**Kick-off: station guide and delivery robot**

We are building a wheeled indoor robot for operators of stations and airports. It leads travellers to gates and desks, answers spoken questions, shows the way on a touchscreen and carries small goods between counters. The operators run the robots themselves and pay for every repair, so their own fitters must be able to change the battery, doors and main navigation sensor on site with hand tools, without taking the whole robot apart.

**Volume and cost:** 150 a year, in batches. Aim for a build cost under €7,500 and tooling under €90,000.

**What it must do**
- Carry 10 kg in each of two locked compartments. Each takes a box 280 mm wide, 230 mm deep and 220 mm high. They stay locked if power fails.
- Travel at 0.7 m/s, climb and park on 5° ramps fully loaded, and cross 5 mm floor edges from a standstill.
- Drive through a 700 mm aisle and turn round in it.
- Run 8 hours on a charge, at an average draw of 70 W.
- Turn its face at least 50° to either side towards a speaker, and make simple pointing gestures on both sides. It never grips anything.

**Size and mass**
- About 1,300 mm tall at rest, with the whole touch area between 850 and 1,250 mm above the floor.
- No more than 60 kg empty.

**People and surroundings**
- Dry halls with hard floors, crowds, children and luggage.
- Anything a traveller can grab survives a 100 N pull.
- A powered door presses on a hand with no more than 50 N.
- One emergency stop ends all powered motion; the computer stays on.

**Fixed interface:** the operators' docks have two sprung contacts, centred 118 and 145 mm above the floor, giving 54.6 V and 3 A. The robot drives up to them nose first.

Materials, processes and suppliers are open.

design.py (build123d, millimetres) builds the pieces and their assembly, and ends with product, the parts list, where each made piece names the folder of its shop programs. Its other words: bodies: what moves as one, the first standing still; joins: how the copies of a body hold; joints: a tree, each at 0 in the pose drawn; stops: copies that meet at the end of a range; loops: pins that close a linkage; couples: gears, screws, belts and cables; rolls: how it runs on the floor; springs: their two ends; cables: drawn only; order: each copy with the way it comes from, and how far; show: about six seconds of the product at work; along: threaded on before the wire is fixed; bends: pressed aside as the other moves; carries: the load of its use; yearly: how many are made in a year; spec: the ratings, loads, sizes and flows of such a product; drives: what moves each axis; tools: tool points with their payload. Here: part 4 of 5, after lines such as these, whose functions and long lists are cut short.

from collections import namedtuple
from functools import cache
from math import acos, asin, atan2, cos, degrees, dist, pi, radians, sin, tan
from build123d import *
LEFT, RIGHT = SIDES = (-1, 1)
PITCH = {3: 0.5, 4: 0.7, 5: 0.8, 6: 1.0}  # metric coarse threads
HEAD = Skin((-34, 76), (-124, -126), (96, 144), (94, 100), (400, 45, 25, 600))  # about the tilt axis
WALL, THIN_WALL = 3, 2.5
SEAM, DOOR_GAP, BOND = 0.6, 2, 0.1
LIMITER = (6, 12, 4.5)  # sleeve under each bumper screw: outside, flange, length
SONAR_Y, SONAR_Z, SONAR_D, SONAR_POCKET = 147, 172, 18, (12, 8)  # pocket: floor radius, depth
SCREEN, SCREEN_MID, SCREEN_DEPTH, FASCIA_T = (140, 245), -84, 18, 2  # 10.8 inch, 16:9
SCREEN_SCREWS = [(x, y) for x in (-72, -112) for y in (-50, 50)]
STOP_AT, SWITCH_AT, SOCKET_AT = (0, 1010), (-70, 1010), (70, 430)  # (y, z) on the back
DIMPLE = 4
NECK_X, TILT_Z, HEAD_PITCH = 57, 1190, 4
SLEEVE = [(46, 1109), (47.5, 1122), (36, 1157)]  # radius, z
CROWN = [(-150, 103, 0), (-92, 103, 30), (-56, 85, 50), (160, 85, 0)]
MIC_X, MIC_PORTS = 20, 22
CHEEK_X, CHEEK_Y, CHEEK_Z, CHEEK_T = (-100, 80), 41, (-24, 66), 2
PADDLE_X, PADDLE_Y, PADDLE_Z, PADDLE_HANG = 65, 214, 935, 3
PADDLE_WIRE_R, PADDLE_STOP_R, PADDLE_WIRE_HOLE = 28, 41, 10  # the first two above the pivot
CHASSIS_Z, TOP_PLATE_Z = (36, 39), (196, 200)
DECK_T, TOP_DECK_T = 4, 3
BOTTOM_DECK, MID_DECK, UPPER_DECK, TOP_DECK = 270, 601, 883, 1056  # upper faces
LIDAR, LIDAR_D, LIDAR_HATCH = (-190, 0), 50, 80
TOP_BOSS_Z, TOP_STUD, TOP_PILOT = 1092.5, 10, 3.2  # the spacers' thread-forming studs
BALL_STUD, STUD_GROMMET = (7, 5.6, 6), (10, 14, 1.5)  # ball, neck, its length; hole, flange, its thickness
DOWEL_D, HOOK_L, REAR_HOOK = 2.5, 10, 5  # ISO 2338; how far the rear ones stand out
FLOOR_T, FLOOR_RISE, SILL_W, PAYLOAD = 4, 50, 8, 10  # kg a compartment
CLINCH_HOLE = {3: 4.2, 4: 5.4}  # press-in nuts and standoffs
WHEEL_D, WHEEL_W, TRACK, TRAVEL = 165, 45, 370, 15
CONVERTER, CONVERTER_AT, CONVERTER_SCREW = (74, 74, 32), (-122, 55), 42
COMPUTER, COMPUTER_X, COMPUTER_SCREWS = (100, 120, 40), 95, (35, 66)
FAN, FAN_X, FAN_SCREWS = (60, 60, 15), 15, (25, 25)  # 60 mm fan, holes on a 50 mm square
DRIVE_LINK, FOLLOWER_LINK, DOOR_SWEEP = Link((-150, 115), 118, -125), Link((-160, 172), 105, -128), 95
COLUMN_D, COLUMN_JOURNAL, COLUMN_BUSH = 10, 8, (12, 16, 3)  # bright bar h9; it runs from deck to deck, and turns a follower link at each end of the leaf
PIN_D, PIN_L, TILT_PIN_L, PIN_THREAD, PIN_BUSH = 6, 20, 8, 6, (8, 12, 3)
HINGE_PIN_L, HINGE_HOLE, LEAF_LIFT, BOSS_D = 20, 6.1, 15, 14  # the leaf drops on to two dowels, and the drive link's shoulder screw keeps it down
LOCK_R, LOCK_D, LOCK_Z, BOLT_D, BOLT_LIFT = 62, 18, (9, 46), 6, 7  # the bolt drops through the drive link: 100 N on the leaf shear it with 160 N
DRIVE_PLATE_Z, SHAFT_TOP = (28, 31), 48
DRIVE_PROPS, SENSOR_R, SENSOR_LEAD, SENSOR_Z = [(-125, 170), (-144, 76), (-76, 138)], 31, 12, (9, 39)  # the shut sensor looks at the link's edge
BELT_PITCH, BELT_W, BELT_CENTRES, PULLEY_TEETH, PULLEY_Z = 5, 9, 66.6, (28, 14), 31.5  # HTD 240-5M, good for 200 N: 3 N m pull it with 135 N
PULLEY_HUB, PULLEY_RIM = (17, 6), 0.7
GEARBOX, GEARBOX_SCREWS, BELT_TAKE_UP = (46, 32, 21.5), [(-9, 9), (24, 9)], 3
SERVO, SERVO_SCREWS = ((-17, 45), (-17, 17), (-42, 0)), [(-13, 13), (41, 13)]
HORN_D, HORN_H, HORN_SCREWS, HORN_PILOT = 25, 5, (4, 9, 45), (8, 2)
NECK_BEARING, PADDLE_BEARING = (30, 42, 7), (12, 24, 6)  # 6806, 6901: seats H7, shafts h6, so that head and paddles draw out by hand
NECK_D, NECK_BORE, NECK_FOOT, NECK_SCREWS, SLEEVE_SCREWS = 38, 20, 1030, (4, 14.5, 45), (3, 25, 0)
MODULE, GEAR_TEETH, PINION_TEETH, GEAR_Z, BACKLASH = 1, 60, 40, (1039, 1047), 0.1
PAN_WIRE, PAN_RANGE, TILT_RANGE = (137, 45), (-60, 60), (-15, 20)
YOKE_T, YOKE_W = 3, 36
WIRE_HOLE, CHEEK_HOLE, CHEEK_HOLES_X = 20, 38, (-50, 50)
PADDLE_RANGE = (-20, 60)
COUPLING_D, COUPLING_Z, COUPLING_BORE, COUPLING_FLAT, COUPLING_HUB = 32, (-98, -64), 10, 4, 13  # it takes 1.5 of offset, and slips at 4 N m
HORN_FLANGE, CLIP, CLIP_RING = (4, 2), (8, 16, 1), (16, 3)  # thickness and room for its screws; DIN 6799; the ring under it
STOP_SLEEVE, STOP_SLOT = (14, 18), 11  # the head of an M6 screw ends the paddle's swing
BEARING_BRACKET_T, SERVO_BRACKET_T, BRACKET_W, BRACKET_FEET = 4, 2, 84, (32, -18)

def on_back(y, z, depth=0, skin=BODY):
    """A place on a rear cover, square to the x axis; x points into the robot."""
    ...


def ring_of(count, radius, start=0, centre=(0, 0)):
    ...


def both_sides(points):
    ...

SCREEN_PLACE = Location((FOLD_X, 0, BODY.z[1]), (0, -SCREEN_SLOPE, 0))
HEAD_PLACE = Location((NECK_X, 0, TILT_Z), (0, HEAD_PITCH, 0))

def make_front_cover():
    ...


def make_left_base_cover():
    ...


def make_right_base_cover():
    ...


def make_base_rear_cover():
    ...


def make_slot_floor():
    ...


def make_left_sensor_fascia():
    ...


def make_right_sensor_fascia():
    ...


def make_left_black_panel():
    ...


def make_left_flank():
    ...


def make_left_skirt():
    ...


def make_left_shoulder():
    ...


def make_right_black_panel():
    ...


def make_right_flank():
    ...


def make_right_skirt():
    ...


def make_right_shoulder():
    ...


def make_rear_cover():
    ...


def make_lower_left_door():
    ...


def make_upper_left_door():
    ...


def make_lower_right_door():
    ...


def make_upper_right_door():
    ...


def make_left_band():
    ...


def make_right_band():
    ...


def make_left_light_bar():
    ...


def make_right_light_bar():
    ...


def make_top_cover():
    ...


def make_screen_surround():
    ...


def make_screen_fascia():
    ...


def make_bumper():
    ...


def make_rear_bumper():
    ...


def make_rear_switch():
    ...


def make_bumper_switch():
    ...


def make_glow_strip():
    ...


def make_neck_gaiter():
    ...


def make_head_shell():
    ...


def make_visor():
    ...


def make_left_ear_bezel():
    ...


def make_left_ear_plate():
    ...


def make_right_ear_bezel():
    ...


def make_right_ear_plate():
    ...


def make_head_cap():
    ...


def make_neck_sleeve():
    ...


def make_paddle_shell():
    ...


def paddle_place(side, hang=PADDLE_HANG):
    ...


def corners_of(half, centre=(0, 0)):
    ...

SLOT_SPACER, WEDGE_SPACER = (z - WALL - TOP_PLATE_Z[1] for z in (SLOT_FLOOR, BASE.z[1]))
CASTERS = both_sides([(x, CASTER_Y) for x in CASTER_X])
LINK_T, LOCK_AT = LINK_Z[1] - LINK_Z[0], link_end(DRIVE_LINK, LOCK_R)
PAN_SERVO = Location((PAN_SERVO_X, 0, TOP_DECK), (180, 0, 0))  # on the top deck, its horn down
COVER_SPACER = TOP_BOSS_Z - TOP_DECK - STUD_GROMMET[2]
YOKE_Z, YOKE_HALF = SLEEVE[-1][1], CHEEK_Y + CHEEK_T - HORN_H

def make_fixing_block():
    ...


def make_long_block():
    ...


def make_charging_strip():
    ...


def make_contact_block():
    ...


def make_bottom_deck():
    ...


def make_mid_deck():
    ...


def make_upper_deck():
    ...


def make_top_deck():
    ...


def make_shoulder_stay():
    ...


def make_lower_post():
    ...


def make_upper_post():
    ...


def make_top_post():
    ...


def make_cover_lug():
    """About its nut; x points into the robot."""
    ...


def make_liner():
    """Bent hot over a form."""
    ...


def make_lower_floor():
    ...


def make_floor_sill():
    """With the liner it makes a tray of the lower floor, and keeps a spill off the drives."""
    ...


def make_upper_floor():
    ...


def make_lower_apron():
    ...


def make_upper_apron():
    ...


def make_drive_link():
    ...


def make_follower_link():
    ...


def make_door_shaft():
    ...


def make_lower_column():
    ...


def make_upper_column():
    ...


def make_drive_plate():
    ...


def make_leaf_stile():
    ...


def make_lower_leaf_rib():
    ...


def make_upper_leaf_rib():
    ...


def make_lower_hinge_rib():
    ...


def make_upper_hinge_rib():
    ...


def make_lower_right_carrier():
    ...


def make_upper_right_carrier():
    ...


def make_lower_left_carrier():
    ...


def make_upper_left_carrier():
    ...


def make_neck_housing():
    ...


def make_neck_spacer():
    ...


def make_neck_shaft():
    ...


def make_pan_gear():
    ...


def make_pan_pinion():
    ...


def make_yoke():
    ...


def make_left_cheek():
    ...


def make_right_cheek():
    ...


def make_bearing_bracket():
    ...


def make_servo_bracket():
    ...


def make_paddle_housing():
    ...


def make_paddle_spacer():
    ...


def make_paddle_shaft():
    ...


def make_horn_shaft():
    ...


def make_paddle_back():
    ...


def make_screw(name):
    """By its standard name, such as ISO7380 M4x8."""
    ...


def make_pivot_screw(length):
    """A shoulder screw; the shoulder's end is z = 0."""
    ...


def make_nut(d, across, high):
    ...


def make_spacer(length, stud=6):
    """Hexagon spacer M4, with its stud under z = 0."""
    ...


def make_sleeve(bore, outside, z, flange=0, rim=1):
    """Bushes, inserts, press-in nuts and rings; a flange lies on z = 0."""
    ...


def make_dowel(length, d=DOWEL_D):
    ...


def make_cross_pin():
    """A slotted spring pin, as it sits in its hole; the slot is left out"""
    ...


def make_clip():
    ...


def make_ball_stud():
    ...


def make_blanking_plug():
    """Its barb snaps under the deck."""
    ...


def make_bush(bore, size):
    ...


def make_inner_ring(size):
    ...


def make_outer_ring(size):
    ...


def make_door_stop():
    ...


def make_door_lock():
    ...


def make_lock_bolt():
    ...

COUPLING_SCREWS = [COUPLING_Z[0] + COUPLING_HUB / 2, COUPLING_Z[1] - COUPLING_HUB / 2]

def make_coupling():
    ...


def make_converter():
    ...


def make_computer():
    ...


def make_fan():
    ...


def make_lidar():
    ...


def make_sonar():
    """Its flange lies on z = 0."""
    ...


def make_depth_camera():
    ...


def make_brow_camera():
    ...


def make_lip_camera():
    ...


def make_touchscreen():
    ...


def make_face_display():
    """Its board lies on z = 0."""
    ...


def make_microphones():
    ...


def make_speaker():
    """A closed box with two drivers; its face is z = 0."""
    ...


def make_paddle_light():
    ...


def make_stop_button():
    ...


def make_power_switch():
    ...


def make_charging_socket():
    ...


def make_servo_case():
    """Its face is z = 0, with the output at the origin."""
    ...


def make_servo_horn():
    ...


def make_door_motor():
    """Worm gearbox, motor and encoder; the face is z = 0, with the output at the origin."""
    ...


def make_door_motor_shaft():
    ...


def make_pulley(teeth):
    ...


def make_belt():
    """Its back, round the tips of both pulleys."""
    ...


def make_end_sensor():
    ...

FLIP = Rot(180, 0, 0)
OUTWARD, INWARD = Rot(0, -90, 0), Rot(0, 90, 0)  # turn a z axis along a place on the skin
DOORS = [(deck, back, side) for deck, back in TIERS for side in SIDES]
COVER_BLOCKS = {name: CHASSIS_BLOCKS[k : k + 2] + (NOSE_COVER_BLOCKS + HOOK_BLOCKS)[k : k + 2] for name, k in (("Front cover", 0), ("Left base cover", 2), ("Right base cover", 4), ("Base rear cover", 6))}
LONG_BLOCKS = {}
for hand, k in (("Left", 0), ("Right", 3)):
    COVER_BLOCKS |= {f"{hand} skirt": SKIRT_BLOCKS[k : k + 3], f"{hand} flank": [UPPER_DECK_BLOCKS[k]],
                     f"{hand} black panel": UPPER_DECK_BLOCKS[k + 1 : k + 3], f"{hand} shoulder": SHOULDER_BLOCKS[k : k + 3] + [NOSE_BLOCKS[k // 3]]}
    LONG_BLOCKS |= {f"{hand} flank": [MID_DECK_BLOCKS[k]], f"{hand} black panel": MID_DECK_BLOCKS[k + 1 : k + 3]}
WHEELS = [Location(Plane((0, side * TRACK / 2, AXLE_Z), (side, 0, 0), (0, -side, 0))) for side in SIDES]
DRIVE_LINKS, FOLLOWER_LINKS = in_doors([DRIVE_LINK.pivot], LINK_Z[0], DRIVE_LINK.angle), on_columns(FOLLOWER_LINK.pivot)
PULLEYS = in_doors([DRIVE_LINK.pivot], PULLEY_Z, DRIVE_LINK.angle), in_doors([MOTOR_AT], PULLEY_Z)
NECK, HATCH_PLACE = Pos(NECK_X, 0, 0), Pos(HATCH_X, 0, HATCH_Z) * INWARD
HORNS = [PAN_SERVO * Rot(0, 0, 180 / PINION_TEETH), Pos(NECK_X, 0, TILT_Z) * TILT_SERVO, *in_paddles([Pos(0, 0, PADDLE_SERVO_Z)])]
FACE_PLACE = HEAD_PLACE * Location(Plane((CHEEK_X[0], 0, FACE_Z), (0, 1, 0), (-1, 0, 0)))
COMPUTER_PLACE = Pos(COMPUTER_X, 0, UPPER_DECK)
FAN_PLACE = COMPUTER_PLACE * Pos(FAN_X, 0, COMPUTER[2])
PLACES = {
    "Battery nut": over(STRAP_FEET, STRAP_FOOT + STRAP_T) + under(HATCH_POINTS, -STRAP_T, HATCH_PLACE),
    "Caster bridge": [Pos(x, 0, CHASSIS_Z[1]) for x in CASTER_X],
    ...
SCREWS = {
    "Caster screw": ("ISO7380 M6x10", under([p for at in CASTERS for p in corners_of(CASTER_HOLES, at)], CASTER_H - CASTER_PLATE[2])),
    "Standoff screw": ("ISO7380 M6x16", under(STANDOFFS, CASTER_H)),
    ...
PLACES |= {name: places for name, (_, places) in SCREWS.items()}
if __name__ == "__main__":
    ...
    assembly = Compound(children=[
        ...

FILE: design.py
        Pos(*CONVERTER_AT, TOP_PLATE_Z[0]) * FLIP * make_converter(),  # Logic converter-1
        Pos(*LIDAR, TOP_PLATE_Z[1]) * make_lidar(),  # Lidar-1
        *[place * make_spacer(SLOT_SPACER) for place in PLACES["Slot spacer"]],  # Slot spacer
        *[place * make_spacer(WEDGE_SPACER) for place in PLACES["Wedge spacer"]],  # Wedge spacer
        *[place * make_fixing_block() for place in PLACES["Fixing block"]],  # Fixing block
        *[place * make_long_block() for place in PLACES["Long block"]],  # Long block
        Location() * make_front_cover(),  # Front cover-1
        Location() * make_left_base_cover(),  # Left base cover-1
        Location() * make_right_base_cover(),  # Right base cover-1
        Location() * make_base_rear_cover(),  # Base rear cover-1
        Location() * make_slot_floor(),  # Slot floor-1
        *[place * make_sonar() for place in PLACES["Sonar"]],  # Sonar
        *[place * make_nut(SONAR_D, 22, 3) for place in PLACES["Sonar nut"]],  # Sonar nut
        Location() * make_contact_block(),  # Contact block-1
        *[place * make_charging_strip() for place in PLACES["Charging strip"]],  # Charging strip
        Location() * make_glow_strip(),  # Glow strip-1
        Location() * make_bumper(),  # Bumper-1
        Location() * make_rear_bumper(),  # Rear bumper-1
        *[place * make_bush(4.3, LIMITER) for place in PLACES["Bumper sleeve"]],  # Bumper sleeve
        Location() * make_bumper_switch(),  # Bumper switch-1
        Location() * make_rear_switch(),  # Rear switch-1
        Location() * make_left_sensor_fascia(),  # Left sensor fascia-1
        Location() * make_right_sensor_fascia(),  # Right sensor fascia-1
        *[place * make_depth_camera() for place in PLACES["Depth camera"]],  # Depth camera
        Location() * make_bottom_deck(),  # Bottom deck-1
        Pos(*LIDAR, BOTTOM_DECK) * make_blanking_plug(),  # Blanking plug-1
        Location() * make_mid_deck(),  # Mid deck-1
        Location() * make_upper_deck(),  # Upper deck-1
        Location() * make_top_deck(),  # Top deck-1
        *[place * make_lower_post() for place in PLACES["Lower post"]],  # Lower post
        *[place * make_upper_post() for place in PLACES["Upper post"]],  # Upper post
        *[place * make_top_post() for place in PLACES["Top post"]],  # Top post
        *[place * make_cover_lug() for place in PLACES["Cover lug"]],  # Cover lug
        *[place * make_sleeve(4, CLINCH_HOLE[4], (-0.9, 0), 7.9, 2) for place in PLACES["Lug nut"]],  # Lug nut
        *[place * make_spacer(FLOOR_RISE) for place in PLACES["Floor spacer"]],  # Floor spacer
        Location() * make_lower_floor(),  # Lower floor-1
        Pos(0, 0, BOTTOM_DECK + FLOOR_RISE + FLOOR_T) * make_floor_sill(),  # Floor sill-1
        Location() * make_upper_floor(),  # Upper floor-1
        *[place * make_liner() for place in PLACES["Liner"]],  # Liner
        Pos(0, 0, BOTTOM_DECK) * make_lower_apron(),  # Lower apron-1
        Pos(0, 0, UPPER_DECK) * make_upper_apron(),  # Upper apron-1
        Location() * make_left_skirt(),  # Left skirt-1
        Location() * make_left_flank(),  # Left flank-1
        Location() * make_left_black_panel(),  # Left black panel-1
        Location() * make_left_shoulder(),  # Left shoulder-1
        Location() * make_right_skirt(),  # Right skirt-1
        Location() * make_right_flank(),  # Right flank-1
        Location() * make_right_black_panel(),  # Right black panel-1
        Location() * make_right_shoulder(),  # Right shoulder-1
        *[place * make_speaker() for place in PLACES["Speaker"]],  # Speaker
        Location() * make_rear_cover(),  # Rear cover-1
        on_back(*STOP_AT, DIMPLE) * OUTWARD * make_stop_button(),  # Stop button-1
        on_back(*SWITCH_AT, DIMPLE) * OUTWARD * make_power_switch(),  # Power switch-1
        on_back(*SOCKET_AT, DIMPLE) * OUTWARD * make_charging_socket(),  # Charging socket-1
        on_back(*STOP_AT, DIMPLE + WALL) * INWARD * make_nut(22, 26, 3),  # Stop button nut-1
        on_back(*SWITCH_AT, DIMPLE + WALL) * INWARD * make_nut(19, 23, 3),  # Power switch nut-1
        on_back(*SOCKET_AT, DIMPLE + WALL) * INWARD * make_nut(16, 20, 3),  # Socket nut-1
        Location() * make_lower_left_door(),  # Lower left door-1
        Location() * make_lower_left_carrier(),  # Lower left carrier-1
        Location() * make_lower_right_door(),  # Lower right door-1
        Location() * make_lower_right_carrier(),  # Lower right carrier-1
        Location() * make_upper_left_door(),  # Upper left door-1
        Location() * make_upper_left_carrier(),  # Upper left carrier-1
        Location() * make_upper_right_door(),  # Upper right door-1
        Location() * make_upper_right_carrier(),  # Upper right carrier-1
        *[place * make_leaf_stile() for place in PLACES["Leaf stile"]],  # Leaf stile
        *[place * make_lower_leaf_rib() for place in PLACES["Lower leaf rib"]],  # Lower leaf rib
        *[place * make_upper_leaf_rib() for place in PLACES["Upper leaf rib"]],  # Upper leaf rib
        *[place * make_lower_hinge_rib() for place in PLACES["Lower hinge rib"]],  # Lower hinge rib
        *[place * make_upper_hinge_rib() for place in PLACES["Upper hinge rib"]],  # Upper hinge rib
        Location() * make_left_band(),  # Left band-1
        Location() * make_left_light_bar(),  # Left light bar-1
        Location() * make_right_band(),  # Right band-1
        Location() * make_right_light_bar(),  # Right light bar-1
        *[place * make_bush(PIN_D, PIN_BUSH) for place in PLACES["Deck bush"]],  # Deck bush
        *[place * make_bush(PIN_D, PIN_BUSH) for place in PLACES["Plate bush"]],  # Plate bush
        *[place * make_bush(COLUMN_JOURNAL, COLUMN_BUSH) for place in PLACES["Column bush"]],  # Column bush
        *[place * make_door_shaft() for place in PLACES["Door shaft"]],  # Door shaft
        *[place * make_lower_column() for place in PLACES["Lower column"]],  # Lower column
        *[place * make_upper_column() for place in PLACES["Upper column"]],  # Upper column
        *[place * make_cross_pin() for place in PLACES["Cross pin"]],  # Cross pin
        *[place * make_drive_link() for place in PLACES["Drive link"]],  # Drive link
        *[place * make_follower_link() for place in PLACES["Follower link"]],  # Follower link
        *[place * make_pivot_screw(PIN_L) for place in PLACES["Door pin"]],  # Door pin
        *[place * make_dowel(HINGE_PIN_L, PIN_D) for place in PLACES["Hinge pin"]],  # Hinge pin
        *[place * make_door_stop() for place in PLACES["Door stop"]],  # Door stop
        *[place * make_door_lock() for place in PLACES["Door lock"]],  # Door lock
        *[place * make_lock_bolt() for place in PLACES["Lock bolt"]],  # Lock bolt
        *[place * make_nut(LOCK_D, 22, 3) for place in PLACES["Lock nut"]],  # Lock nut
        *[place * make_spacer(DRIVE_PLATE_Z[0]) for place in PLACES["Drive spacer"]],  # Drive spacer
        *[place * make_drive_plate() for place in PLACES["Drive plate"]],  # Drive plate
        *[place * make_door_motor() for place in PLACES["Door motor"]],  # Door motor
        *[place * make_door_motor_shaft() for place in PLACES["Door motor shaft"]],  # Door motor shaft
        *[place * make_pulley(PULLEY_TEETH[0]) for place in PLACES["Large pulley"]],  # Large pulley
        *[place * make_pulley(PULLEY_TEETH[1]) for place in PLACES["Small pulley"]],  # Small pulley
        *[place * make_belt() for place in PLACES["Belt"]],  # Belt
        *[place * make_end_sensor() for place in PLACES["End sensor"]],  # End sensor
        *[place * make_nut(8, 13, 4) for place in PLACES["Sensor nut"]],  # Sensor nut
        COMPUTER_PLACE * make_computer(),  # Computer-1
        FAN_PLACE * make_fan(),  # Fan-1
        *[place * make_servo_case() for place in PLACES["Servo case"]],  # Servo case
        *[place * make_servo_horn() for place in PLACES["Servo horn"]],  # Servo horn
        *[place * make_bearing_bracket() for place in PLACES["Bearing bracket"]],  # Bearing bracket
        *[place * make_servo_bracket() for place in PLACES["Servo bracket"]],  # Servo bracket
        *[place * make_paddle_housing() for place in PLACES["Paddle housing"]],  # Paddle housing
        *[place * make_inner_ring(PADDLE_BEARING) for place in PLACES["Paddle bearing inner"]],  # Paddle bearing inner
        *[place * make_outer_ring(PADDLE_BEARING) for place in PLACES["Paddle bearing outer"]],  # Paddle bearing outer
        *[place * make_paddle_spacer() for place in PLACES["Paddle spacer"]],  # Paddle spacer
        *[place * make_horn_shaft() for place in PLACES["Horn shaft"]],  # Horn shaft
        *[place * make_coupling() for place in PLACES["Coupling"]],  # Coupling
        *[place * make_sleeve(PADDLE_BEARING[0] + 0.1, CLIP_RING[0], (0, CLIP_RING[1])) for place in PLACES["Clip ring"]],  # Clip ring
        *[place * make_clip() for place in PLACES["Shaft clip"]],  # Shaft clip
        *[place * make_sleeve(6.2, STOP_SLEEVE[0], (0, STOP_SLEEVE[1])) for place in PLACES["Stop sleeve"]],  # Stop sleeve
        *[place * make_sleeve(PADDLE_WIRE_HOLE - 2.5, PADDLE_WIRE_HOLE, (-BEARING_BRACKET_T, 0), PADDLE_WIRE_HOLE + 1.5) for place in PLACES["Bracket grommet"]],  # Bracket grommet
        *[place * make_paddle_shaft() for place in PLACES["Paddle shaft"]],  # Paddle shaft
        *[place * make_paddle_back() for place in PLACES["Paddle back"]],  # Paddle back
        *[place * make_paddle_shell() for place in PLACES["Paddle shell"]],  # Paddle shell
        *[place * make_paddle_light() for place in PLACES["Paddle light"]],  # Paddle light
        NECK * Pos(0, 0, TOP_DECK) * make_neck_housing(),  # Neck housing-1
        *[place * make_inner_ring(NECK_BEARING) for place in PLACES["Neck bearing inner"]],  # Neck bearing inner
        *[place * make_outer_ring(NECK_BEARING) for place in PLACES["Neck bearing outer"]],  # Neck bearing outer
        NECK * Pos(0, 0, TOP_DECK + NECK_BEARING[2]) * make_neck_spacer(),  # Neck spacer-1
        NECK * Pos(0, 0, NECK_FOOT) * make_neck_shaft(),  # Neck shaft-1
        NECK * Pos(0, 0, NECK_FOOT) * make_pan_gear(),  # Pan gear-1
        HORNS[0] * Pos(0, 0, HORN_H) * make_pan_pinion(),  # Pan pinion-1
        Pos(*PAN_WIRE, TOP_DECK) * make_sleeve(WIRE_HOLE - 2.5, WIRE_HOLE, (-TOP_DECK_T, 0), WIRE_HOLE + 3),  # Pan grommet-1
        *[place * make_dowel(HOOK_L) for place in PLACES["Neck dowel"]],  # Neck dowel
        SCREEN_PLACE * make_touchscreen(),  # Touchscreen-1
        SCREEN_PLACE * make_screen_surround(),  # Screen surround-1
        SCREEN_PLACE * make_screen_fascia(),  # Screen fascia-1
        SCREEN_PLACE * make_lip_camera(),  # Lip camera-1
        *[place * make_shoulder_stay() for place in PLACES["Shoulder stay"]],  # Shoulder stay
        Location() * make_top_cover(),  # Top cover-1
        *[place * make_spacer(COVER_SPACER, TOP_STUD) for place in PLACES["Cover spacer"]],  # Cover spacer
        *[place * make_ball_stud() for place in PLACES["Ball stud"]],  # Ball stud
        *[place * make_sleeve(BALL_STUD[1], STUD_GROMMET[0], (STUD_GROMMET[2] - BALL_STUD[2], 0), *STUD_GROMMET[1:]) for place in PLACES["Stud grommet"]],  # Stud grommet
        NECK * Pos(0, 0, SLEEVE[0][1]) * make_neck_sleeve(),  # Neck sleeve-1
        NECK * Pos(0, 0, YOKE_Z) * make_yoke(),  # Yoke-1
        NECK * Pos(0, 0, YOKE_Z + YOKE_T) * make_sleeve(NECK_BORE - 2.5, NECK_BORE, (-YOKE_T, 0), NECK_BORE + 1.2),  # Neck grommet-1
        Pos(NECK_X, YOKE_HALF, TILT_Z) * Rot(-90, 0, 0) * make_pivot_screw(TILT_PIN_L),  # Tilt pin-1
        Pos(NECK_X, YOKE_HALF - YOKE_T, TILT_Z) * Rot(90, 0, 0) * make_nut(5, 8, 2.5),  # Tilt nut-1
        HEAD_PLACE * Pos(CHEEK_HOLES_X[0], -CHEEK_Y, sum(CHEEK_Z) / 2) * Rot(-90, 0, 0) * make_sleeve(CHEEK_HOLE - 4, CHEEK_HOLE, (-5, 0), CHEEK_HOLE + 4, 1.5),  # Cheek grommet-1
        HEAD_PLACE * Pos(0, CHEEK_Y, 0) * Rot(90, 0, 0) * make_bush(PIN_D, PIN_BUSH),  # Tilt bush-1
        HEAD_PLACE * make_left_cheek(),  # Left cheek-1
        HEAD_PLACE * make_left_ear_bezel(),  # Left ear bezel-1
        HEAD_PLACE * make_left_ear_plate(),  # Left ear plate-1
        HEAD_PLACE * make_right_cheek(),  # Right cheek-1
        HEAD_PLACE * make_right_ear_bezel(),  # Right ear bezel-1
        HEAD_PLACE * make_right_ear_plate(),  # Right ear plate-1
        *[place * make_sleeve(3, CLINCH_HOLE[3], (-0.9, 0), 6.3, 1.5) for place in PLACES["Cheek nut"]],  # Cheek nut
        FACE_PLACE * make_face_display(),  # Face display-1
        HEAD_PLACE * make_head_shell(),  # Head shell-1
        HEAD_PLACE * Pos(0, 0, HEAD.z[0] + THIN_WALL + BOND) * make_neck_gaiter(),  # Neck gaiter-1
        HEAD_PLACE * make_visor(),  # Visor-1
        HEAD_PLACE * make_head_cap(),  # Head cap-1
        HEAD_PLACE * make_brow_camera(),  # Brow camera-1
        HEAD_PLACE * Pos(MIC_X, 0, CROWN[-1][1] - THIN_WALL - BOND) * make_microphones(),  # Microphones-1
        *[place * make_screw(SCREWS["Caster screw"][0]) for place in PLACES["Caster screw"]],  # Caster screw
        *[place * make_screw(SCREWS["Standoff screw"][0]) for place in PLACES["Standoff screw"]],  # Standoff screw
        *[place * make_screw(SCREWS["Bridge screw"][0]) for place in PLACES["Bridge screw"]],  # Bridge screw
        *[place * make_screw(SCREWS["Guide screw"][0]) for place in PLACES["Guide screw"]],  # Guide screw
        *[place * make_screw(SCREWS["Clamp screw"][0]) for place in PLACES["Clamp screw"]],  # Clamp screw
        *[place * make_screw(SCREWS["Strap screw"][0]) for place in PLACES["Strap screw"]],  # Strap screw
        *[place * make_screw(SCREWS["Hatch screw"][0]) for place in PLACES["Hatch screw"]],  # Hatch screw
        *[place * make_screw(SCREWS["Board screw"][0]) for place in PLACES["Board screw"]],  # Board screw
        *[place * make_screw(SCREWS["Riser screw"][0]) for place in PLACES["Riser screw"]],  # Riser screw
        *[place * make_screw(SCREWS["Controller screw"][0]) for place in PLACES["Controller screw"]],  # Controller screw
        *[place * make_screw(SCREWS["Power unit screw"][0]) for place in PLACES["Power unit screw"]],  # Power unit screw
        *[place * make_screw(SCREWS["Lidar screw"][0]) for place in PLACES["Lidar screw"]],  # Lidar screw
        *[place * make_screw(SCREWS["Top plate screw"][0]) for place in PLACES["Top plate screw"]],  # Top plate screw
        *[place * make_screw(SCREWS["Contact screw"][0]) for place in PLACES["Contact screw"]],  # Contact screw
        *[place * make_screw(SCREWS["Front cover screw"][0]) for place in PLACES["Front cover screw"]],  # Front cover screw
        *[place * make_screw(SCREWS["Bumper screw"][0]) for place in PLACES["Bumper screw"]],  # Bumper screw
        *[place * make_screw(SCREWS["Fascia screw"][0]) for place in PLACES["Fascia screw"]],  # Fascia screw
        *[place * make_screw(SCREWS["Slot floor screw"][0]) for place in PLACES["Slot floor screw"]],  # Slot floor screw
        *[place * make_screw(SCREWS["Body screw"][0]) for place in PLACES["Body screw"]],  # Body screw
        *[place * make_screw(SCREWS["Post foot screw"][0]) for place in PLACES["Post foot screw"]],  # Post foot screw
        *[place * make_screw(SCREWS["Post head screw"][0]) for place in PLACES["Post head screw"]],  # Post head screw
        *[place * make_screw(SCREWS["Lug screw"][0]) for place in PLACES["Lug screw"]],  # Lug screw
        *[place * make_screw(SCREWS["Skirt screw"][0]) for place in PLACES["Skirt screw"]],  # Skirt screw
        *[place * make_screw(SCREWS["Panel screw"][0]) for place in PLACES["Panel screw"]],  # Panel screw
        *[place * make_screw(SCREWS["Shoulder screw"][0]) for place in PLACES["Shoulder screw"]],  # Shoulder screw
        *[place * make_screw(SCREWS["Lower floor screw"][0]) for place in PLACES["Lower floor screw"]],  # Lower floor screw
        *[place * make_screw(SCREWS["Upper floor screw"][0]) for place in PLACES["Upper floor screw"]],  # Upper floor screw
        *[place * make_screw(SCREWS["Motor screw"][0]) for place in PLACES["Motor screw"]],  # Motor screw
        *[place * make_screw(SCREWS["Drive plate screw"][0]) for place in PLACES["Drive plate screw"]],  # Drive plate screw
        *[place * make_screw(SCREWS["Apron screw"][0]) for place in PLACES["Apron screw"]],  # Apron screw
        *[place * make_screw(SCREWS["Pulley set screw"][0]) for place in PLACES["Pulley set screw"]],  # Pulley set screw
        *[place * make_screw(SCREWS["Computer screw"][0]) for place in PLACES["Computer screw"]],  # Computer screw
        *[place * make_screw(SCREWS["Fan screw"][0]) for place in PLACES["Fan screw"]],  # Fan screw
        *[place * make_screw(SCREWS["Pan servo screw"][0]) for place in PLACES["Pan servo screw"]],  # Pan servo screw
        *[place * make_screw(SCREWS["Servo screw"][0]) for place in PLACES["Servo screw"]],  # Servo screw
        *[place * make_screw(SCREWS["Bearing bracket screw"][0]) for place in PLACES["Bearing bracket screw"]],  # Bearing bracket screw
        *[place * make_screw(SCREWS["Servo bracket screw"][0]) for place in PLACES["Servo bracket screw"]],  # Servo bracket screw
        *[place * make_screw(SCREWS["Paddle housing screw"][0]) for place in PLACES["Paddle housing screw"]],  # Paddle housing screw
        *[place * make_screw(SCREWS["Coupling screw"][0]) for place in PLACES["Coupling screw"]],  # Coupling screw
        *[place * make_screw(SCREWS["Coupling set screw"][0]) for place in PLACES["Coupling set screw"]],  # Coupling set screw
        *[place * make_screw(SCREWS["Stop screw"][0]) for place in PLACES["Stop screw"]],  # Stop screw
        *[place * make_screw(SCREWS["Hub screw"][0]) for place in PLACES["Hub screw"]],  # Hub screw
        *[place * make_screw(SCREWS["Paddle screw"][0]) for place in PLACES["Paddle screw"]],  # Paddle screw
        *[place * make_screw(SCREWS["Neck housing screw"][0]) for place in PLACES["Neck housing screw"]],  # Neck housing screw
        *[place * make_screw(SCREWS["Pinion screw"][0]) for place in PLACES["Pinion screw"]],  # Pinion screw
        *[place * make_screw(SCREWS["Gear set screw"][0]) for place in PLACES["Gear set screw"]],  # Gear set screw
        *[place * make_screw(SCREWS["Screen screw"][0]) for place in PLACES["Screen screw"]],  # Screen screw
        *[place * make_screw(SCREWS["Surround screw"][0]) for place in PLACES["Surround screw"]],  # Surround screw
        *[place * make_screw(SCREWS["Yoke screw"][0]) for place in PLACES["Yoke screw"]],  # Yoke screw
        *[place * make_screw(SCREWS["Horn screw"][0]) for place in PLACES["Horn screw"]],  # Horn screw
        *[place * make_screw(SCREWS["Face screw"][0]) for place in PLACES["Face screw"]],  # Face screw
        *[place * make_screw(SCREWS["Cap screw"][0]) for place in PLACES["Cap screw"]],  # Cap screw
        *[place * make_screw(SCREWS["Head shell screw"][0]) for place in PLACES["Head shell screw"]],  # Head shell screw
        *[place * make_screw(SCREWS["Sleeve screw"][0]) for place in PLACES["Sleeve screw"]],  # Sleeve screw
        *[place * make_screw(SCREWS["Rear cover screw"][0]) for place in PLACES["Rear cover screw"]],  # Rear cover screw
        *[place * make_screw(SCREWS["Base cover screw"][0]) for place in PLACES["Base cover screw"]],  # Base cover screw
    ])


# ======================================================================== the product

SILVER, DARK, BLACK, RUBBER, ZINC, ALU = "#d4d5d6 paint", "#2b2d30 paint", "black plastic", "black rubber", "zinc steel", "aluminium"
BAR, SHEET = "aluminium 6061-T6", "aluminium 5052-H32"
STEEL, STRONG_STEEL, SHAFT_STEEL, TURNING_STEEL = "mild steel S235", "structural steel S355", "steel C45", "stainless steel 303"
UP, DOWN, AHEAD, BEHIND = (0, 0, 1), (0, 0, -1), (-1, 0, 0), (1, 0, 0)
HANDS = [(k, side, hand) for k, (side, hand) in enumerate(zip(SIDES, ("left", "right")))]
LEAVES = [f"{tier} {hand}" for tier in ("lower", "upper") for _, _, hand in HANDS]


def made(material, finish):
    return {"material": material, "finish": finish}


def bought(name, finish, material, grams, threads=()):
    return {"bought": name, "finish": finish, "material": material, "grams": grams} | ({"threads": threads} if threads else {})


def thread(d, z, points=((0, 0),), male=False, pitch=None):
    return [{"male": male, "d": d, "pitch": pitch or PITCH[d], "from": [*p, z[0]], "to": [*p, z[1]]} for p in points]


def spacer(length):
    return bought(f"hexagon spacer M4 x {length:g}, male and female", ALU, "aluminium", round(0.11 * length, 1), thread(4, (0, -6), male=True) + thread(4, (length, length - 10)))


def pulley(teeth, grams):
    d, z = (size / 2 for size in PULLEY_HUB)
    hub = {"male": False, "d": 4, "pitch": PITCH[4], "from": [d, 0, z], "to": [PIN_D / 2, 0, z]}
    return bought(f"toothed pulley HTD 5M, {teeth} teeth, bore 6", ALU, "aluminium", grams, [hub])


HUB_MOTOR = "hub motor 6.5 inch, 48 V 150 W, with Hall sensors, 1024-line encoder and a spring-applied 4 N m brake with hand release"
DOOR_LOCK = "solenoid bolt M18 x 1, 24 V 4 W, 7 mm stroke, spring-locked, with position switch"
COUPLING_THREADS = [{"male": False, "d": 5, "pitch": PITCH[5], "from": [0, COUPLING_D / 2, z], "to": [0, COUPLING_FLAT, z]} for z in COUPLING_SCREWS]

PIECES = {
    "Chassis": made(STEEL, "black paint"),
    "Battery hatch": made(STEEL, "black paint"),
    "Battery bed": made("ABS", BLACK),
    "Battery nut": {"bought": "CLINCH M4"},
    "Caster bridge": made(STEEL, ZINC),
    "Caster plate": bought("twin-wheel swivel castor 65 mm, 60 kg", ZINC, "steel", 150),
    "Caster fork": bought("twin-wheel swivel castor 65 mm, 60 kg", ZINC, "steel", 130),
    "Caster wheel": bought("twin-wheel swivel castor 65 mm, 60 kg", "grey plastic", "PA6", 130),
    "Base standoff": made(BAR, ALU),
    "Guide post": made("hardened shaft steel", "steel"),
    "Guide washer": bought("thick washer DIN 7349, 6.4 x 17 x 3", ZINC, "steel", 4.6),
    "Stop ring": bought("rubber washer 13 x 20 x 4", RUBBER, "rubber", 1),
    "Wheel carrier": made(BAR, ALU),
    "Guide bush": bought("linear ball bushing LM12LUU, 12 x 21 x 57, sealed", "steel", "steel", 80),
    "Hub stator": bought(HUB_MOTOR, "steel", "steel", 1850),
    "Hub rotor": bought(HUB_MOTOR, ALU, "aluminium", 1100),
    "Tyre": bought(HUB_MOTOR, "grey plastic", "rubber", 350),
    "Axle clamp": made(STEEL, ZINC),
    "Spring": made("spring steel", "steel"),
    "Battery": bought("lithium-ion battery pack 48 V 18 Ah with protection board, thermistor and CAN gauge", "#1d4f9c plastic", "lithium cells", 4900),
    "Battery pad": bought("self-adhesive foam pad 100 x 100 x 6", RUBBER, "foam", 5),
    "Battery strap": made(SHEET, ALU),
    "Board standoff": {"bought": "STANDOFF M3x10"},
    "Power board": made("FR4", "#1f6b3a plastic"),
    "Door board": made("FR4", "#1f6b3a plastic"),
    "Hub board": made("FR4", "#1f6b3a plastic"),
    "Top plate": made(SHEET, ALU),
    "Grommet": bought("slit grommet 38 mm", RUBBER, "rubber", 4),
    "Camera grommet": bought("open grommet 20 mm", RUBBER, "rubber", 1),
    "Cable tie": bought("cable tie 3.6 x 140", BLACK, "PA6", 0.6),
    "Hook pin": {"bought": "ISO2338 2.5x10"},
    "Riser": made(BAR, "black paint"),
    "Buffer": bought("rubber buffer 20 x 20 with M6 stud", RUBBER, "rubber", 14, thread(6, (0, 10), male=True)),
    "Motor controller": bought("two-channel hub motor controller 48 V, 2 x 15 A, CAN, with brake outputs and three stop inputs", "black paint", "aluminium", 430),
    "Contactor": bought("sealed DC contactor 40 A at 80 V DC, with magnetic blow-out, coil 48 V 3 W", BLACK, "PBT-GF30", 140),
    "Drive converter": bought("DC/DC converter 48 V to 24 V 10 A", ALU, "aluminium", 270),
    "Logic converter": bought("DC/DC converter 48 V to 12 V 10 A", ALU, "aluminium", 270),
    "Lidar": bought("scanning lidar 270 degrees, 25 m, 12 V 3 W, Ethernet", BLACK, "PC", 170),
    "Slot spacer": spacer(SLOT_SPACER),
    "Wedge spacer": spacer(WEDGE_SPACER),
    "Fixing block": made("ABS", BLACK),
    "Long block": made("ABS", BLACK),
    "Front cover": made("ABS", SILVER),
    "Left base cover": made("ABS", SILVER),
    "Right base cover": made("ABS", SILVER),
    "Base rear cover": made("ABS", SILVER),
    "Slot floor": made("ABS", SILVER),
    "Sonar": bought("ultrasonic sensor M18 x 1, 12 V, RS485", BLACK, "ABS", 14, thread(SONAR_D, (0, -20), male=True, pitch=1)),
    "Sonar nut": bought("panel nut M18 x 1", BLACK, "PA6", 1, thread(SONAR_D, (0, 3), pitch=1)),
    "Contact block": made("PA12", "white plastic"),
    "Charging strip": made("brass C260", "nickel"),
    "Glow strip": bought("blue LED strip in a soft PVC sleeve, 12 V 4 W", "#2f8cff plastic", "PVC", 14),
    "Bumper": made("rubber", RUBBER),
    "Rear bumper": bought("self-adhesive rubber strip 40 x 5, grooved behind for a ribbon switch", RUBBER, "rubber", 66),
    "Bumper sleeve": bought("flanged compression limiter for M4", ZINC, "steel", 1),
    "Bumper switch": bought("ribbon switch, normally open, 24 V 50 mA, with 8k2 end resistor", RUBBER, "rubber", 14),
    "Rear switch": bought("ribbon switch 320 mm, normally open, 24 V 50 mA, with 8k2 end resistor", RUBBER, "rubber", 10),
    "Left sensor fascia": made("PA12", SILVER),
    "Right sensor fascia": made("PA12", SILVER),
    "Depth camera": bought("stereo depth camera module, USB 5 V 2 W", BLACK, "PC", 12),
    "Bottom deck": made(SHEET, ALU),
    "Blanking plug": bought("blanking plug 80 mm", BLACK, "HDPE", 9),
    "Mid deck": made(SHEET, ALU),
    "Upper deck": made(SHEET, ALU),
    "Top deck": made(SHEET, ALU),
    "Lower post": made("aluminium 6063-T6", ALU),
    "Upper post": made("aluminium 6063-T6", ALU),
    "Top post": made("aluminium 6063-T6", ALU),
    "Cover lug": made(STEEL, ZINC),
    "Lug nut": {"bought": "CLINCH M4"},
    "Floor spacer": spacer(FLOOR_RISE),
    "Lower floor": made("ABS", "light grey plastic"),
    "Floor sill": made("ABS", "light grey plastic"),
    "Upper floor": made("ABS", "light grey plastic"),
    "Liner": made("ABS", "light grey plastic"),
    "Lower apron": made(SHEET, "black paint"),
    "Upper apron": made(SHEET, "black paint"),
    "Left skirt": made("ABS", SILVER),
    "Left flank": made("ABS", SILVER),
    "Left black panel": made("ABS", DARK),
    "Left shoulder": made("ABS", SILVER),
    "Right skirt": made("ABS", SILVER),
    "Right flank": made("ABS", SILVER),
    "Right black panel": made("ABS", DARK),
    "Right shoulder": made("ABS", SILVER),
    "Speaker": bought("speaker box 4 ohm 5 W", BLACK, "ABS", 60),
    "Rear cover": made("ABS", SILVER),
    "Stop button": bought("emergency stop button 22 mm, latching, 2 NC, 60 V 3 A", "#c8201c plastic", "PC", 40, thread(22, (0, -14), male=True, pitch=1)),
    "Power switch": bought("latching push-button switch 19 mm, 60 V 3 A", "chrome", "stainless steel", 25, thread(19, (0, -14), male=True, pitch=1)),
    "Charging socket": bought("panel socket GX16, 3 pins, 7 A", "chrome", "zinc", 12, thread(16, (0, -12), male=True, pitch=1)),
    "Stop button nut": bought("panel nut M22 x 1", "nickel", "brass", 4, thread(22, (0, 3), pitch=1)),
    "Power switch nut": bought("panel nut M19 x 1", "nickel", "brass", 4, thread(19, (0, 3), pitch=1)),
    "Socket nut": bought("panel nut M16 x 1", "nickel", "brass", 4, thread(16, (0, 3), pitch=1)),
    "Lower left door": made("ABS", SILVER),
    "Lower left carrier": made("PA12", "white plastic"),
    "Lower right door": made("ABS", SILVER),
    "Lower right carrier": made("PA12", "white plastic"),
    "Upper left door": made("ABS", SILVER),
    "Upper left carrier": made("PA12", "white plastic"),
    "Upper right door": made("ABS", SILVER),
    "Upper right carrier": made("PA12", "white plastic"),
    "Leaf stile": made("aluminium 6063-T6", ALU),
    "Lower leaf rib": made("ABS", BLACK),
    "Upper leaf rib": made("ABS", BLACK),
    "Lower hinge rib": made("ABS", BLACK),
    "Upper hinge rib": made("ABS", BLACK),
    "Left band": made("PA12", DARK),
    "Left light bar": bought("flexible LED strip in an opal sleeve, 24 V 1 W", "white plastic", "PVC", 5),
    "Right band": made("PA12", DARK),
    "Right light bar": bought("flexible LED strip in an opal sleeve, 24 V 1 W", "white plastic", "PVC", 5),
    "Deck bush": bought("polymer flanged bush 6 x 8 x 4", "dark grey plastic", "acetal (POM)", 0.2),
    "Plate bush": bought("polymer flanged bush 6 x 8 x 4", "dark grey plastic", "acetal (POM)", 0.2),
    "Column bush": bought("polymer flanged bush 8 x 12 x 4", "dark grey plastic", "acetal (POM)", 0.5),
    "Door shaft": made(TURNING_STEEL, "steel"),
    "Lower column": made(TURNING_STEEL, "steel"),
    "Upper column": made(TURNING_STEEL, "steel"),
    "Cross pin": bought("slotted spring pin ISO 8752, 3 x 16", "steel", "spring steel", 0.6),
    "Drive link": made(STRONG_STEEL, ZINC),
    "Follower link": made(STEEL, ZINC),
    "Door pin": bought("shoulder screw 6 x 20, M5 x 6", "steel", "steel", 8, thread(5, (0, -PIN_THREAD), male=True)),
    "Hinge pin": {"bought": "ISO2338 6x20"},
    "Door stop": bought("rubber buffer 10 x 10 with M4 stud", RUBBER, "rubber", 2, thread(4, (0, -DECK_T), male=True)),
    "Door lock": bought(DOOR_LOCK, "nickel", "steel", 42, thread(LOCK_D, LOCK_Z, male=True, pitch=1)),
    "Lock bolt": bought(DOOR_LOCK, "steel", "steel", 18),
    "Lock nut": bought("panel nut M18 x 1", "nickel", "brass", 4, thread(LOCK_D, (0, 3), pitch=1)),
    "Drive spacer": spacer(DRIVE_PLATE_Z[0]),
    "Drive plate": made(SHEET, ALU),
    "Door motor": bought("worm gear motor 24 V 10 W, 340:1, with encoder", ZINC, "zinc", 155, thread(3, (0, -6), both_sides(GEARBOX_SCREWS))),
    "Door motor shaft": bought("worm gear motor 24 V 10 W, 340:1, with encoder", "steel", "steel", 15),
    "Large pulley": pulley(PULLEY_TEETH[0], 45),
    "Small pulley": pulley(PULLEY_TEETH[1], 12),
    "Belt": bought("toothed belt HTD 240-5M-9", RUBBER, "rubber", 8),
    "End sensor": bought("inductive sensor M8 x 30, 2 mm, 24 V NPN", "nickel", "brass", 10, thread(8, SENSOR_Z, male=True, pitch=1)),
    "Sensor nut": {"bought": "ISO4035 M8x1"},
    "Computer": bought("embedded computer 12 V 30 W with CAN, Wi-Fi, 4G and audio amplifier", "black paint", "aluminium", 620, thread(4, (COMPUTER[2], COMPUTER[2] - 8), corners_of(FAN_SCREWS, (FAN_X, 0)))),
    "Fan": bought("fan 60 x 15, 12 V 1.5 W", BLACK, "PBT-GF30", 35),

    "Servo case": bought("bus servo 24 V 3 A, 266:1, 8 N m stall, 12-bit magnetic encoder, RS485", "black paint", "aluminium", 195, thread(3, (0, -6), both_sides(SERVO_SCREWS))),
    "Servo horn": bought("bus servo 24 V 3 A, 266:1, 8 N m stall, 12-bit magnetic encoder, RS485", ALU, "aluminium", 20, thread(3, (HORN_H, 0.1), ring_of(*HORN_SCREWS))),
    "Bearing bracket": made(STRONG_STEEL, ZINC),
    "Servo bracket": made(STEEL, ZINC),
    "Paddle housing": made(BAR, ALU),
    "Paddle bearing inner": {"bought": "BEARING 6901"},
    "Paddle bearing outer": {"bought": "BEARING 6901"},
    "Paddle spacer": made(BAR, ALU),
    "Horn shaft": made(TURNING_STEEL, "steel"),
    "Coupling": bought("Oldham coupling with a friction slip clutch set to 4 N m, 32 x 34, D-bores 10", ALU, "aluminium", 110, COUPLING_THREADS),
    "Clip ring": bought("spacer ring 12 x 16 x 3", "steel", "steel", 2),
    "Shaft clip": {"bought": "DIN6799 8"},
    "Stop sleeve": bought("spacer sleeve 6.2 x 14 x 18", ZINC, "steel", 17),
    "Bracket grommet": bought("slit grommet 10 mm", RUBBER, "rubber", 0.3),
    "Paddle shaft": made(SHAFT_STEEL, "blackened steel"),
    "Paddle back": made(BAR, ALU),
    "Paddle shell": made("ABS", SILVER),
    "Paddle light": bought("LED light bar 12 V 2 W", "white plastic", "PC", 16),
    "Neck housing": made(BAR, ALU),
    "Neck bearing inner": bought("ball bearing 6806-2RS, 30 x 42 x 7", "steel", "steel", 9),
    "Neck bearing outer": bought("ball bearing 6806-2RS, 30 x 42 x 7", "steel", "steel", 16),
    "Neck spacer": made(BAR, ALU),
    "Neck shaft": made(BAR, ALU),
    "Pan gear": made(BAR, ALU),
    "Pan pinion": made("brass C360", "brass"),
    "Pan grommet": bought("open grommet 20 mm", RUBBER, "rubber", 1),
    "Neck dowel": {"bought": "ISO2338 2.5x10"},
    "Touchscreen": bought("touchscreen 10.8 inch 1920 x 1080, 12 V 8 W", "#4aa3f0 plastic", "glass", 650, thread(4, (-SCREEN_DEPTH, 9 - SCREEN_DEPTH), SCREEN_SCREWS)),
    "Screen surround": made("ABS", DARK),
    "Screen fascia": made("ABS", "#1673f0 plastic"),
    "Lip camera": bought("depth camera module, USB 5 V 2 W", BLACK, "PC", 25),
    "Shoulder stay": made(STEEL, ZINC),
    "Top cover": made("ABS", DARK),
    "Cover spacer": bought("hexagon spacer M4 x 35 with a thread-forming stud for plastics", ZINC, "steel", 11, thread(4, (0, -TOP_STUD), male=True, pitch=-1.4) + thread(4, (COVER_SPACER, COVER_SPACER - 10))),
    "Ball stud": bought("ball stud 7 mm with M4 thread", ZINC, "steel", 3, thread(4, (0, 6), male=True)),
    "Stud grommet": bought("rubber socket for a 7 mm ball stud", RUBBER, "rubber", 0.6),
    "Neck sleeve": made("PA12", DARK),
    "Yoke": made(STEEL, "black paint"),
    "Neck grommet": bought("open grommet 20 mm", RUBBER, "rubber", 1),
    "Tilt pin": bought("shoulder screw 6 x 8, M5 x 6", "steel", "steel", 5, thread(5, (0, -PIN_THREAD), male=True)),
    "Tilt nut": {"bought": "ISO4035 M5"},
    "Cheek grommet": bought("open grommet 38 mm", RUBBER, "rubber", 4),
    "Tilt bush": bought("polymer flanged bush 6 x 8 x 4", "dark grey plastic", "acetal (POM)", 0.2),
    "Left cheek": made(SHEET, ALU),
    "Left ear bezel": made("PA12", DARK),
    "Left ear plate": made("PA12", SILVER),
    "Right cheek": made(SHEET, ALU),
    "Right ear bezel": made("PA12", DARK),
    "Right ear plate": made("PA12", SILVER),
    "Cheek nut": {"bought": "CLINCH M3"},
    "Face display": bought("LCD module 5 inch, 5 V 2 W, USB", BLACK, "glass", 110),
    "Head shell": made("ABS", SILVER),
    "Neck gaiter": made("rubber", RUBBER),
    "Visor": made("PC", "#141418 plastic"),
    "Head cap": made("ABS", DARK),
    "Brow camera": bought("camera module 1080p, USB 5 V 1 W", BLACK, "PC", 10),
    "Microphones": bought("array of four microphones, USB 5 V 1 W", BLACK, "FR4", 18),
}
PIECES = {name: piece if "bought" in piece else {"folder": name.lower().replace(" ", "_"), **piece} for name, piece in PIECES.items()}
PIECES |= {name: {"bought": standard} for name, (standard, _) in SCREWS.items()}


def every(*names, share=(0, 1)):
    """The copies of these pieces; with share, the k-th of n equal parts of each."""
    k, n = share
    return [f"{name}-{i + 1}" for name in names for count in [len(PLACES.get(name, [0]))] for i in range(k * count // n, (k + 1) * count // n)]


def blocks_of(cover):
    kinds = (("Fixing block", COVER_BLOCKS), ("Long block", LONG_BLOCKS))
    return [copy for kind, blocks in kinds for copy, owner in zip(every(kind), [name for name, places in blocks.items() for _ in places]) if owner == cover]


def place_of(copy):
    name, number = copy.rsplit("-", 1)
    return PLACES[name][int(number) - 1]


def xyz(vector):
    return [round(v, 4) + 0.0 for v in vector]


# ---- What moves as one, and how

BODIES, JOINTS, STOPS, LOOPS, COUPLES, DRIVES = {"frame": ["Chassis-1"]}, [], [], [], [], []


def joint(name, on, moves, copies, at, axis, span=None, kind="hinge", **words):
    BODIES[moves] = copies
    JOINTS.append({"name": name, "type": kind, "on": on, "moves": moves, "at": xyz(at), "axis": xyz(axis), **({"range": list(span)} if span else {}), **words})


def drive(name, fixed, moving, rated, peak, speed, **words):
    DRIVES.append({"joint": name, "by": [fixed, moving], "rated": rated, "peak": peak, "speed": speed, **words})


for k, side, hand in HANDS:
    own, centre = (k, 2), WHEELS[k].position
    joint(f"{hand} suspension", "frame", f"{hand} carrier", every("Wheel carrier", "Guide bush", "Hub stator", "Axle clamp", "Clamp screw", share=own), centre, UP, (-TRAVEL, TRAVEL), "slide")
    STOPS += [{"joint": f"{hand} suspension", "at": TRAVEL, "between": every("Axle clamp", "Buffer", share=own)},
              {"joint": f"{hand} suspension", "at": -TRAVEL, "between": [f"Wheel carrier-{k + 1}", f"Stop ring-{2 * k + 1}"]}]
    joint(f"{hand} wheel", f"{hand} carrier", f"{hand} wheel", every("Hub rotor", "Tyre", share=own), centre, (0, -1, 0))
    drive(f"{hand} wheel", *every("Hub stator", "Hub rotor", share=own), 5, 12, 560, brake=True)
    turning = every("Paddle shell", "Paddle back", "Paddle light", "Paddle screw", "Hub screw", "Paddle shaft", "Paddle bearing inner", "Clip ring", "Shaft clip", "Coupling", "Horn shaft", "Coupling screw", "Coupling set screw", share=own)
    joint(f"{hand} paddle", "frame", f"{hand} paddle", turning + [f"Servo horn-{k + 3}"], paddle_place(side).position, (0, 1, 0), [angle + PADDLE_HANG for angle in PADDLE_RANGE])
    STOPS.append({"joint": f"{hand} paddle", "at": PADDLE_RANGE[1] + PADDLE_HANG, "between": every("Paddle back", "Stop screw", share=own)})
    drive(f"{hand} paddle", f"Servo case-{k + 3}", f"Servo horn-{k + 3}", 2.6, 4, 90)  # the peak is the slip clutch's

for k in range(len(CASTERS)):
    joint(f"caster {k + 1} swivel", "frame", f"caster {k + 1} fork", [f"Caster fork-{k + 1}"], PLACES["Caster fork"][k].position, UP)
    joint(f"caster {k + 1} wheel", f"caster {k + 1} fork", f"caster {k + 1} wheel", [f"Caster wheel-{k + 1}"], PLACES["Caster wheel"][k].position, (0, -1, 0))

DOOR_COLUMNS = every("Lower column", "Upper column")
LEAF_FRAMES = list(zip(every("Leaf stile"), every("Lower leaf rib", "Upper leaf rib"), every("Lower hinge rib", "Upper hinge rib"), [f"{name.capitalize()} carrier-1" for name in LEAVES]))
for k, (leaf_name, (deck, back, side)) in enumerate(zip(LEAVES, DOORS)):
    own, axis, door, lock = (k, 4), (0, 0, -side), f"{leaf_name} door", f"{leaf_name} lock"
    cross_pins, hinge_pins, set_screws = (every(name, share=own) for name in ("Cross pin", "Hinge pin", "Pulley set screw"))
    skin = [f"{leaf_name} door"] + [f"{leaf_name[6:]} {name}" for name in ("band", "light bar") if deck == UPPER_DECK]
    joint(lock, "frame", f"{leaf_name} bolt", every("Lock bolt", share=own), PLACES["Lock bolt"][k].position, UP, (0, BOLT_LIFT), "slide")
    joint(door, "frame", f"{leaf_name} drive link", every("Drive link", "Large pulley", "Door shaft", "Door pin", share=own) + [cross_pins[0], set_screws[0]], DRIVE_LINKS[k].position, axis, (0, DOOR_SWEEP), after={lock: BOLT_LIFT})
    joint(f"{leaf_name} leaf pin", f"{leaf_name} drive link", f"{leaf_name} leaf", every(*map(str.capitalize, skin)) + list(LEAF_FRAMES[k]), PLACES["Door pin"][k].position, axis)
    joint(f"{leaf_name} follower", "frame", f"{leaf_name} follower", every("Follower link", share=own) + [DOOR_COLUMNS[k]] + cross_pins[1:] + hinge_pins, place_of(DOOR_COLUMNS[k]).position, axis)
    joint(f"{leaf_name} motor", "frame", f"{leaf_name} motor shaft", every("Door motor shaft", "Small pulley", share=own) + set_screws[1:], PULLEYS[1][k].position, axis)
    STOPS += [{"joint": door, "at": 0, "between": every("Drive link", "Door stop", share=own)}] + [{"joint": lock, "at": end, "between": every("Lock bolt", "Door lock", share=own)} for end in (0, BOLT_LIFT)]
    LOOPS.append({"between": [f"{leaf_name} leaf", f"{leaf_name} follower"], "at": xyz(place_of(hinge_pins[0]).position + (0, 0, LINK_T)), "axis": list(UP)})
    COUPLES.append({"follows": f"{leaf_name} motor", "drive": door, "between": every("Small pulley", "Large pulley", share=own), "belt": f"Belt-{k + 1}"})
    drive(door, *every("Door motor", "Door motor shaft", share=own), 1.1, 3, 45)  # the peak is set by the driver's current limit: 25 N at the closing edge
    drive(lock, *every("Door lock", "Lock bolt", share=own), 3, 6, 100)

joint("head pan", "frame", "neck", every("Neck shaft", "Neck bearing inner", "Pan gear", "Gear set screw", "Yoke", "Yoke screw", "Neck grommet", "Neck sleeve", "Sleeve screw", "Horn screw", "Tilt pin", "Tilt nut") + ["Servo horn-2"], (NECK_X, 0, TOP_DECK), UP, PAN_RANGE)
joint("pan pinion", "frame", "pan pinion", every("Pan pinion", "Pinion screw") + ["Servo horn-1"], PAN_SERVO.position, UP)
COUPLES.append({"follows": "pan pinion", "drive": "head pan", "ratio": -GEAR_TEETH / PINION_TEETH, "between": ["Pan pinion-1", "Pan gear-1"]})
drive("head pan", "Servo case-1", "Servo horn-1", 3.5, 10.5, 60)
joint("head tilt", "neck", "head", every("Left cheek", "Right cheek", "Cheek nut", "Cheek grommet", "Tilt bush", "Face display", "Face screw", "Head cap", "Cap screw", "Brow camera", "Microphones", "Head shell", "Head shell screw", "Visor",
                                         "Left ear bezel", "Right ear bezel", "Left ear plate", "Right ear plate", "Neck gaiter") + ["Servo case-2"] + every("Servo screw", share=(0, 3)),
      HEAD_PLACE.position, (0, 1, 0), [angle - HEAD_PITCH for angle in TILT_RANGE])
drive("head tilt", "Servo case-2", "Servo horn-2", 2.6, 8, 45)


def joined(how, copies, hosts):
    """Each host takes its equal share of the copies."""
    return [[copy, hosts[k * len(hosts) // len(copies)], how] for k, copy in enumerate(copies)]


BONDED = {"Front cover": ["Contact block", "Glow strip", "Bumper switch"], "Base rear cover": ["Rear bumper", "Rear switch"], "Chassis": ["Battery bed"], "Lower floor": ["Floor sill"],
          "Screen surround": ["Screen fascia", "Lip camera"], "Head cap": ["Brow camera", "Microphones"],
          "Head shell": ["Visor", "Left ear bezel", "Right ear bezel", "Neck gaiter"], "Left ear bezel": ["Left ear plate"], "Right ear bezel": ["Right ear plate"], "Left band": ["Left light bar"], "Right band": ["Right light bar"],
          "Upper left door": ["Left band"], "Upper right door": ["Right band"]}
JOINS = [join for host, names in BONDED.items() for join in joined("glue", every(*names), every(host))] + [join for cover in COVER_BLOCKS for join in joined("glue", blocks_of(cover), every(cover))]
JOINS += [join for how, name, hosts in (
    ("glue", "Speaker", ["Left skirt", "Right skirt"]), ("glue", "Depth camera", ["Left sensor fascia", "Right sensor fascia"]), ("glue", "Liner", ["Lower floor", "Upper floor"]), ("glue", "Paddle light", ["Paddle shell"]),
    ("glue", "Stop ring", ["Chassis"]), ("glue", "Battery pad", ["Battery strap"]), ("press", "Battery nut", ["Battery strap"]), ("press", "Hook pin", ["Top plate", "Top plate", "Chassis"]),
    ("glue", "Guide bush", ["Wheel carrier"]), ("press", "Neck dowel", ["Top deck"]), ("snap", "Blanking plug", ["Bottom deck"]), ("press", "Board standoff", ["Battery strap", "Bottom deck", "Upper deck", "Upper deck"]),
    ("press", "Lug nut", ["Cover lug"]), ("press", "Deck bush", ["Bottom deck", "Upper deck"]), ("press", "Plate bush", ["Drive plate"]),
    ("press", "Tilt bush", ["Right cheek"]), ("press", "Hinge pin", ["Follower link"]), ("snap", "Ball stud", ["Stud grommet"]),
    # A grommet snaps into its hole with a second lip, which is left out
    ("press", "Grommet", ["Top plate", "Bottom deck", "Mid deck", "Upper deck"]), ("press", "Camera grommet", ["Top plate"]), ("press", "Pan grommet", ["Top deck"]), ("press", "Stud grommet", ["Top deck"]),
    ("press", "Bracket grommet", ["Bearing bracket"]), ("press", "Neck grommet", ["Yoke"]), ("press", "Cheek grommet", ["Left cheek"])) for join in joined(how, every(name), every(*hosts))]
for leaf_name, frame in zip(LEAVES, LEAF_FRAMES):
    JOINS += joined("glue", frame, every(f"{leaf_name.capitalize()} door")) + joined("glue", frame[1:], frame[:1])
CHEEK_NUTS = [[nut for nut in every("Cheek nut") if place_of(nut).position.Y * side > 0] for side in SIDES]
JOINS += joined("press", CHEEK_NUTS[0] + CHEEK_NUTS[1], every("Left cheek", "Right cheek"))
JOINS += joined("press", every("Column bush"), ["Bottom deck-1"] * 2 + ["Mid deck-1"] * 4 + every("Drive plate", share=(1, 2)))
LINKS = [copy for k in range(len(DOORS)) for copy in every("Drive link", "Follower link", share=(k, 4))]
SHAFTS = [copy for shaft, column in zip(every("Door shaft"), DOOR_COLUMNS) for copy in (shaft, column, column)]
JOINS += joined("press", every("Cross pin"), LINKS) + joined("press", every("Cross pin"), SHAFTS)
JOINS += joined("glue", every("Door pin"), every("Drive link"))


# ---- Order of assembly


def put(copies, way=UP, travel=40):
    return [{"put": every(copies) if isinstance(copies, str) else copies, "from": xyz(way), "travel": travel}]


def fit(copies, travel=25, sign=1, axis="z_axis"):
    """Each copy comes in along an axis of its own."""
    ways = {}
    for copy in every(copies) if isinstance(copies, str) else copies:
        ways.setdefault(tuple(xyz(getattr(place_of(copy), axis).direction * sign)), []).append(copy)
    return [step for way, alike in ways.items() for step in put(alike, way, travel)]


def build(name, steps, way=UP, travel=60):
    return [{"group": name, "steps": steps}] + put([f"@{name}"], way, travel)


def cover_steps(cover, way, travel, more=()):
    return build(cover.lower(), put(cover) + fit(blocks_of(cover), axis="x_axis") + list(more), way, travel)


def hooked(name, steps, way, lift):
    """It comes in a little high, and drops on to its pins."""
    return [{"group": name, "steps": steps}, {"put": [f"@{name}"], "path": [[0, 0, lift], xyz(Vector(way) * 150)]}]


def hooked_cover_steps(cover, way, lift, more=()):
    return hooked(cover.lower(), put(cover) + fit(blocks_of(cover), axis="x_axis") + list(more), way, lift)


def board_steps(k, board):
    return fit(every("Board standoff", share=(k, 4)), sign=-1) + put([board]) + fit(every("Board screw", share=(k, 4)))


def bridge_steps(k):
    own = (k, 2)
    steps = put(every("Caster bridge", share=own)) + put(every("Base standoff", share=own)) + fit(every("Standoff screw", share=own))
    for caster in (2 * k, 2 * k + 1):
        steps += put(every("Caster plate", "Caster fork", "Caster wheel", share=(caster, 4)), DOWN)
    return build(f"caster bridge {k + 1}", steps + fit(every("Caster screw", share=own), 10), UP, 100)


def wheel_steps(k, hand):
    mine = lambda *names: every(*names, share=(k, 2))
    steps = put(mine("Wheel carrier")) + fit(mine("Guide bush")) + put(mine("Hub stator", "Hub rotor", "Tyre"), UP, 120) + put(mine("Axle clamp")) + fit(mine("Clamp screw"))
    return build(f"{hand} wheel module", steps, UP, 210)


def arm_steps(k, end, way, travel):
    """A follower link with its dowel slides along the column, and takes its cross pin; end is 0 for the near one."""
    link, dowel = (every(name, share=(k, 4))[end] for name in ("Follower link", "Hinge pin"))
    return build(link.lower(), put([link]) + put([dowel]), way, travel) + fit([every("Cross pin", share=(k, 4))[1 + end]])


def door_drive_steps(k):
    mine, upper = lambda *names: every(*names, share=(k, 4)), DOORS[k][0] == UPPER_DECK
    shaft = put(mine("Door shaft")) + put(mine("Drive link"), DOWN) + fit(mine("Cross pin")[:1])
    column = put([DOOR_COLUMNS[k]]) + arm_steps(k, 0, UP if upper else DOWN, 40)
    plate = put(mine("Drive plate")) + fit(mine("Plate bush", "End sensor"), 35) + put(mine("Door lock", "Lock bolt")) + fit(mine("Sensor nut", "Lock nut"))
    plate += put(mine("Door motor", "Door motor shaft"), DOWN) + fit(mine("Motor screw"))
    steps = fit(mine("Deck bush", "Drive spacer", "Door stop")) + build(f"{LEAVES[k]} shaft", shaft, UP, 20)
    if upper:
        plate += fit([f"Column bush-{k + 5}"]) + build(f"{LEAVES[k]} column", column, DOWN)
    else:
        steps += fit([f"Column bush-{k + 1}"]) + build(f"{LEAVES[k]} column", column)
    steps += build(f"{LEAVES[k]} drive", plate, UP, 330) + fit(mine("Drive plate screw")) + put(mine("Large pulley", "Small pulley")) + fit(mine("Pulley set screw"), 8)
    return steps + [{"put": mine("Belt"), "in_place": "wound"}]  # a closed belt, slipped over the pulleys with the motor slid in


def leaf_steps(k):
    name, hand = LEAVES[k].capitalize(), LEAVES[k][6:].capitalize()
    steps = put(f"{name} door") + [step for copy in LEAF_FRAMES[k] for step in put([copy], PLACES["Leaf stile"][k].x_axis.direction)]
    if DOORS[k][0] == UPPER_DECK:
        steps += put(f"{hand} band", DOWN) + put(f"{hand} light bar", BEHIND)
    return hooked(f"{LEAVES[k]} leaf", steps, (-cos(radians(30)), DOORS[k][2] * sin(radians(30)), 0), LEAF_LIFT) + fit(every("Door pin", share=(k, 4)), PIN_L + PIN_THREAD + 1)
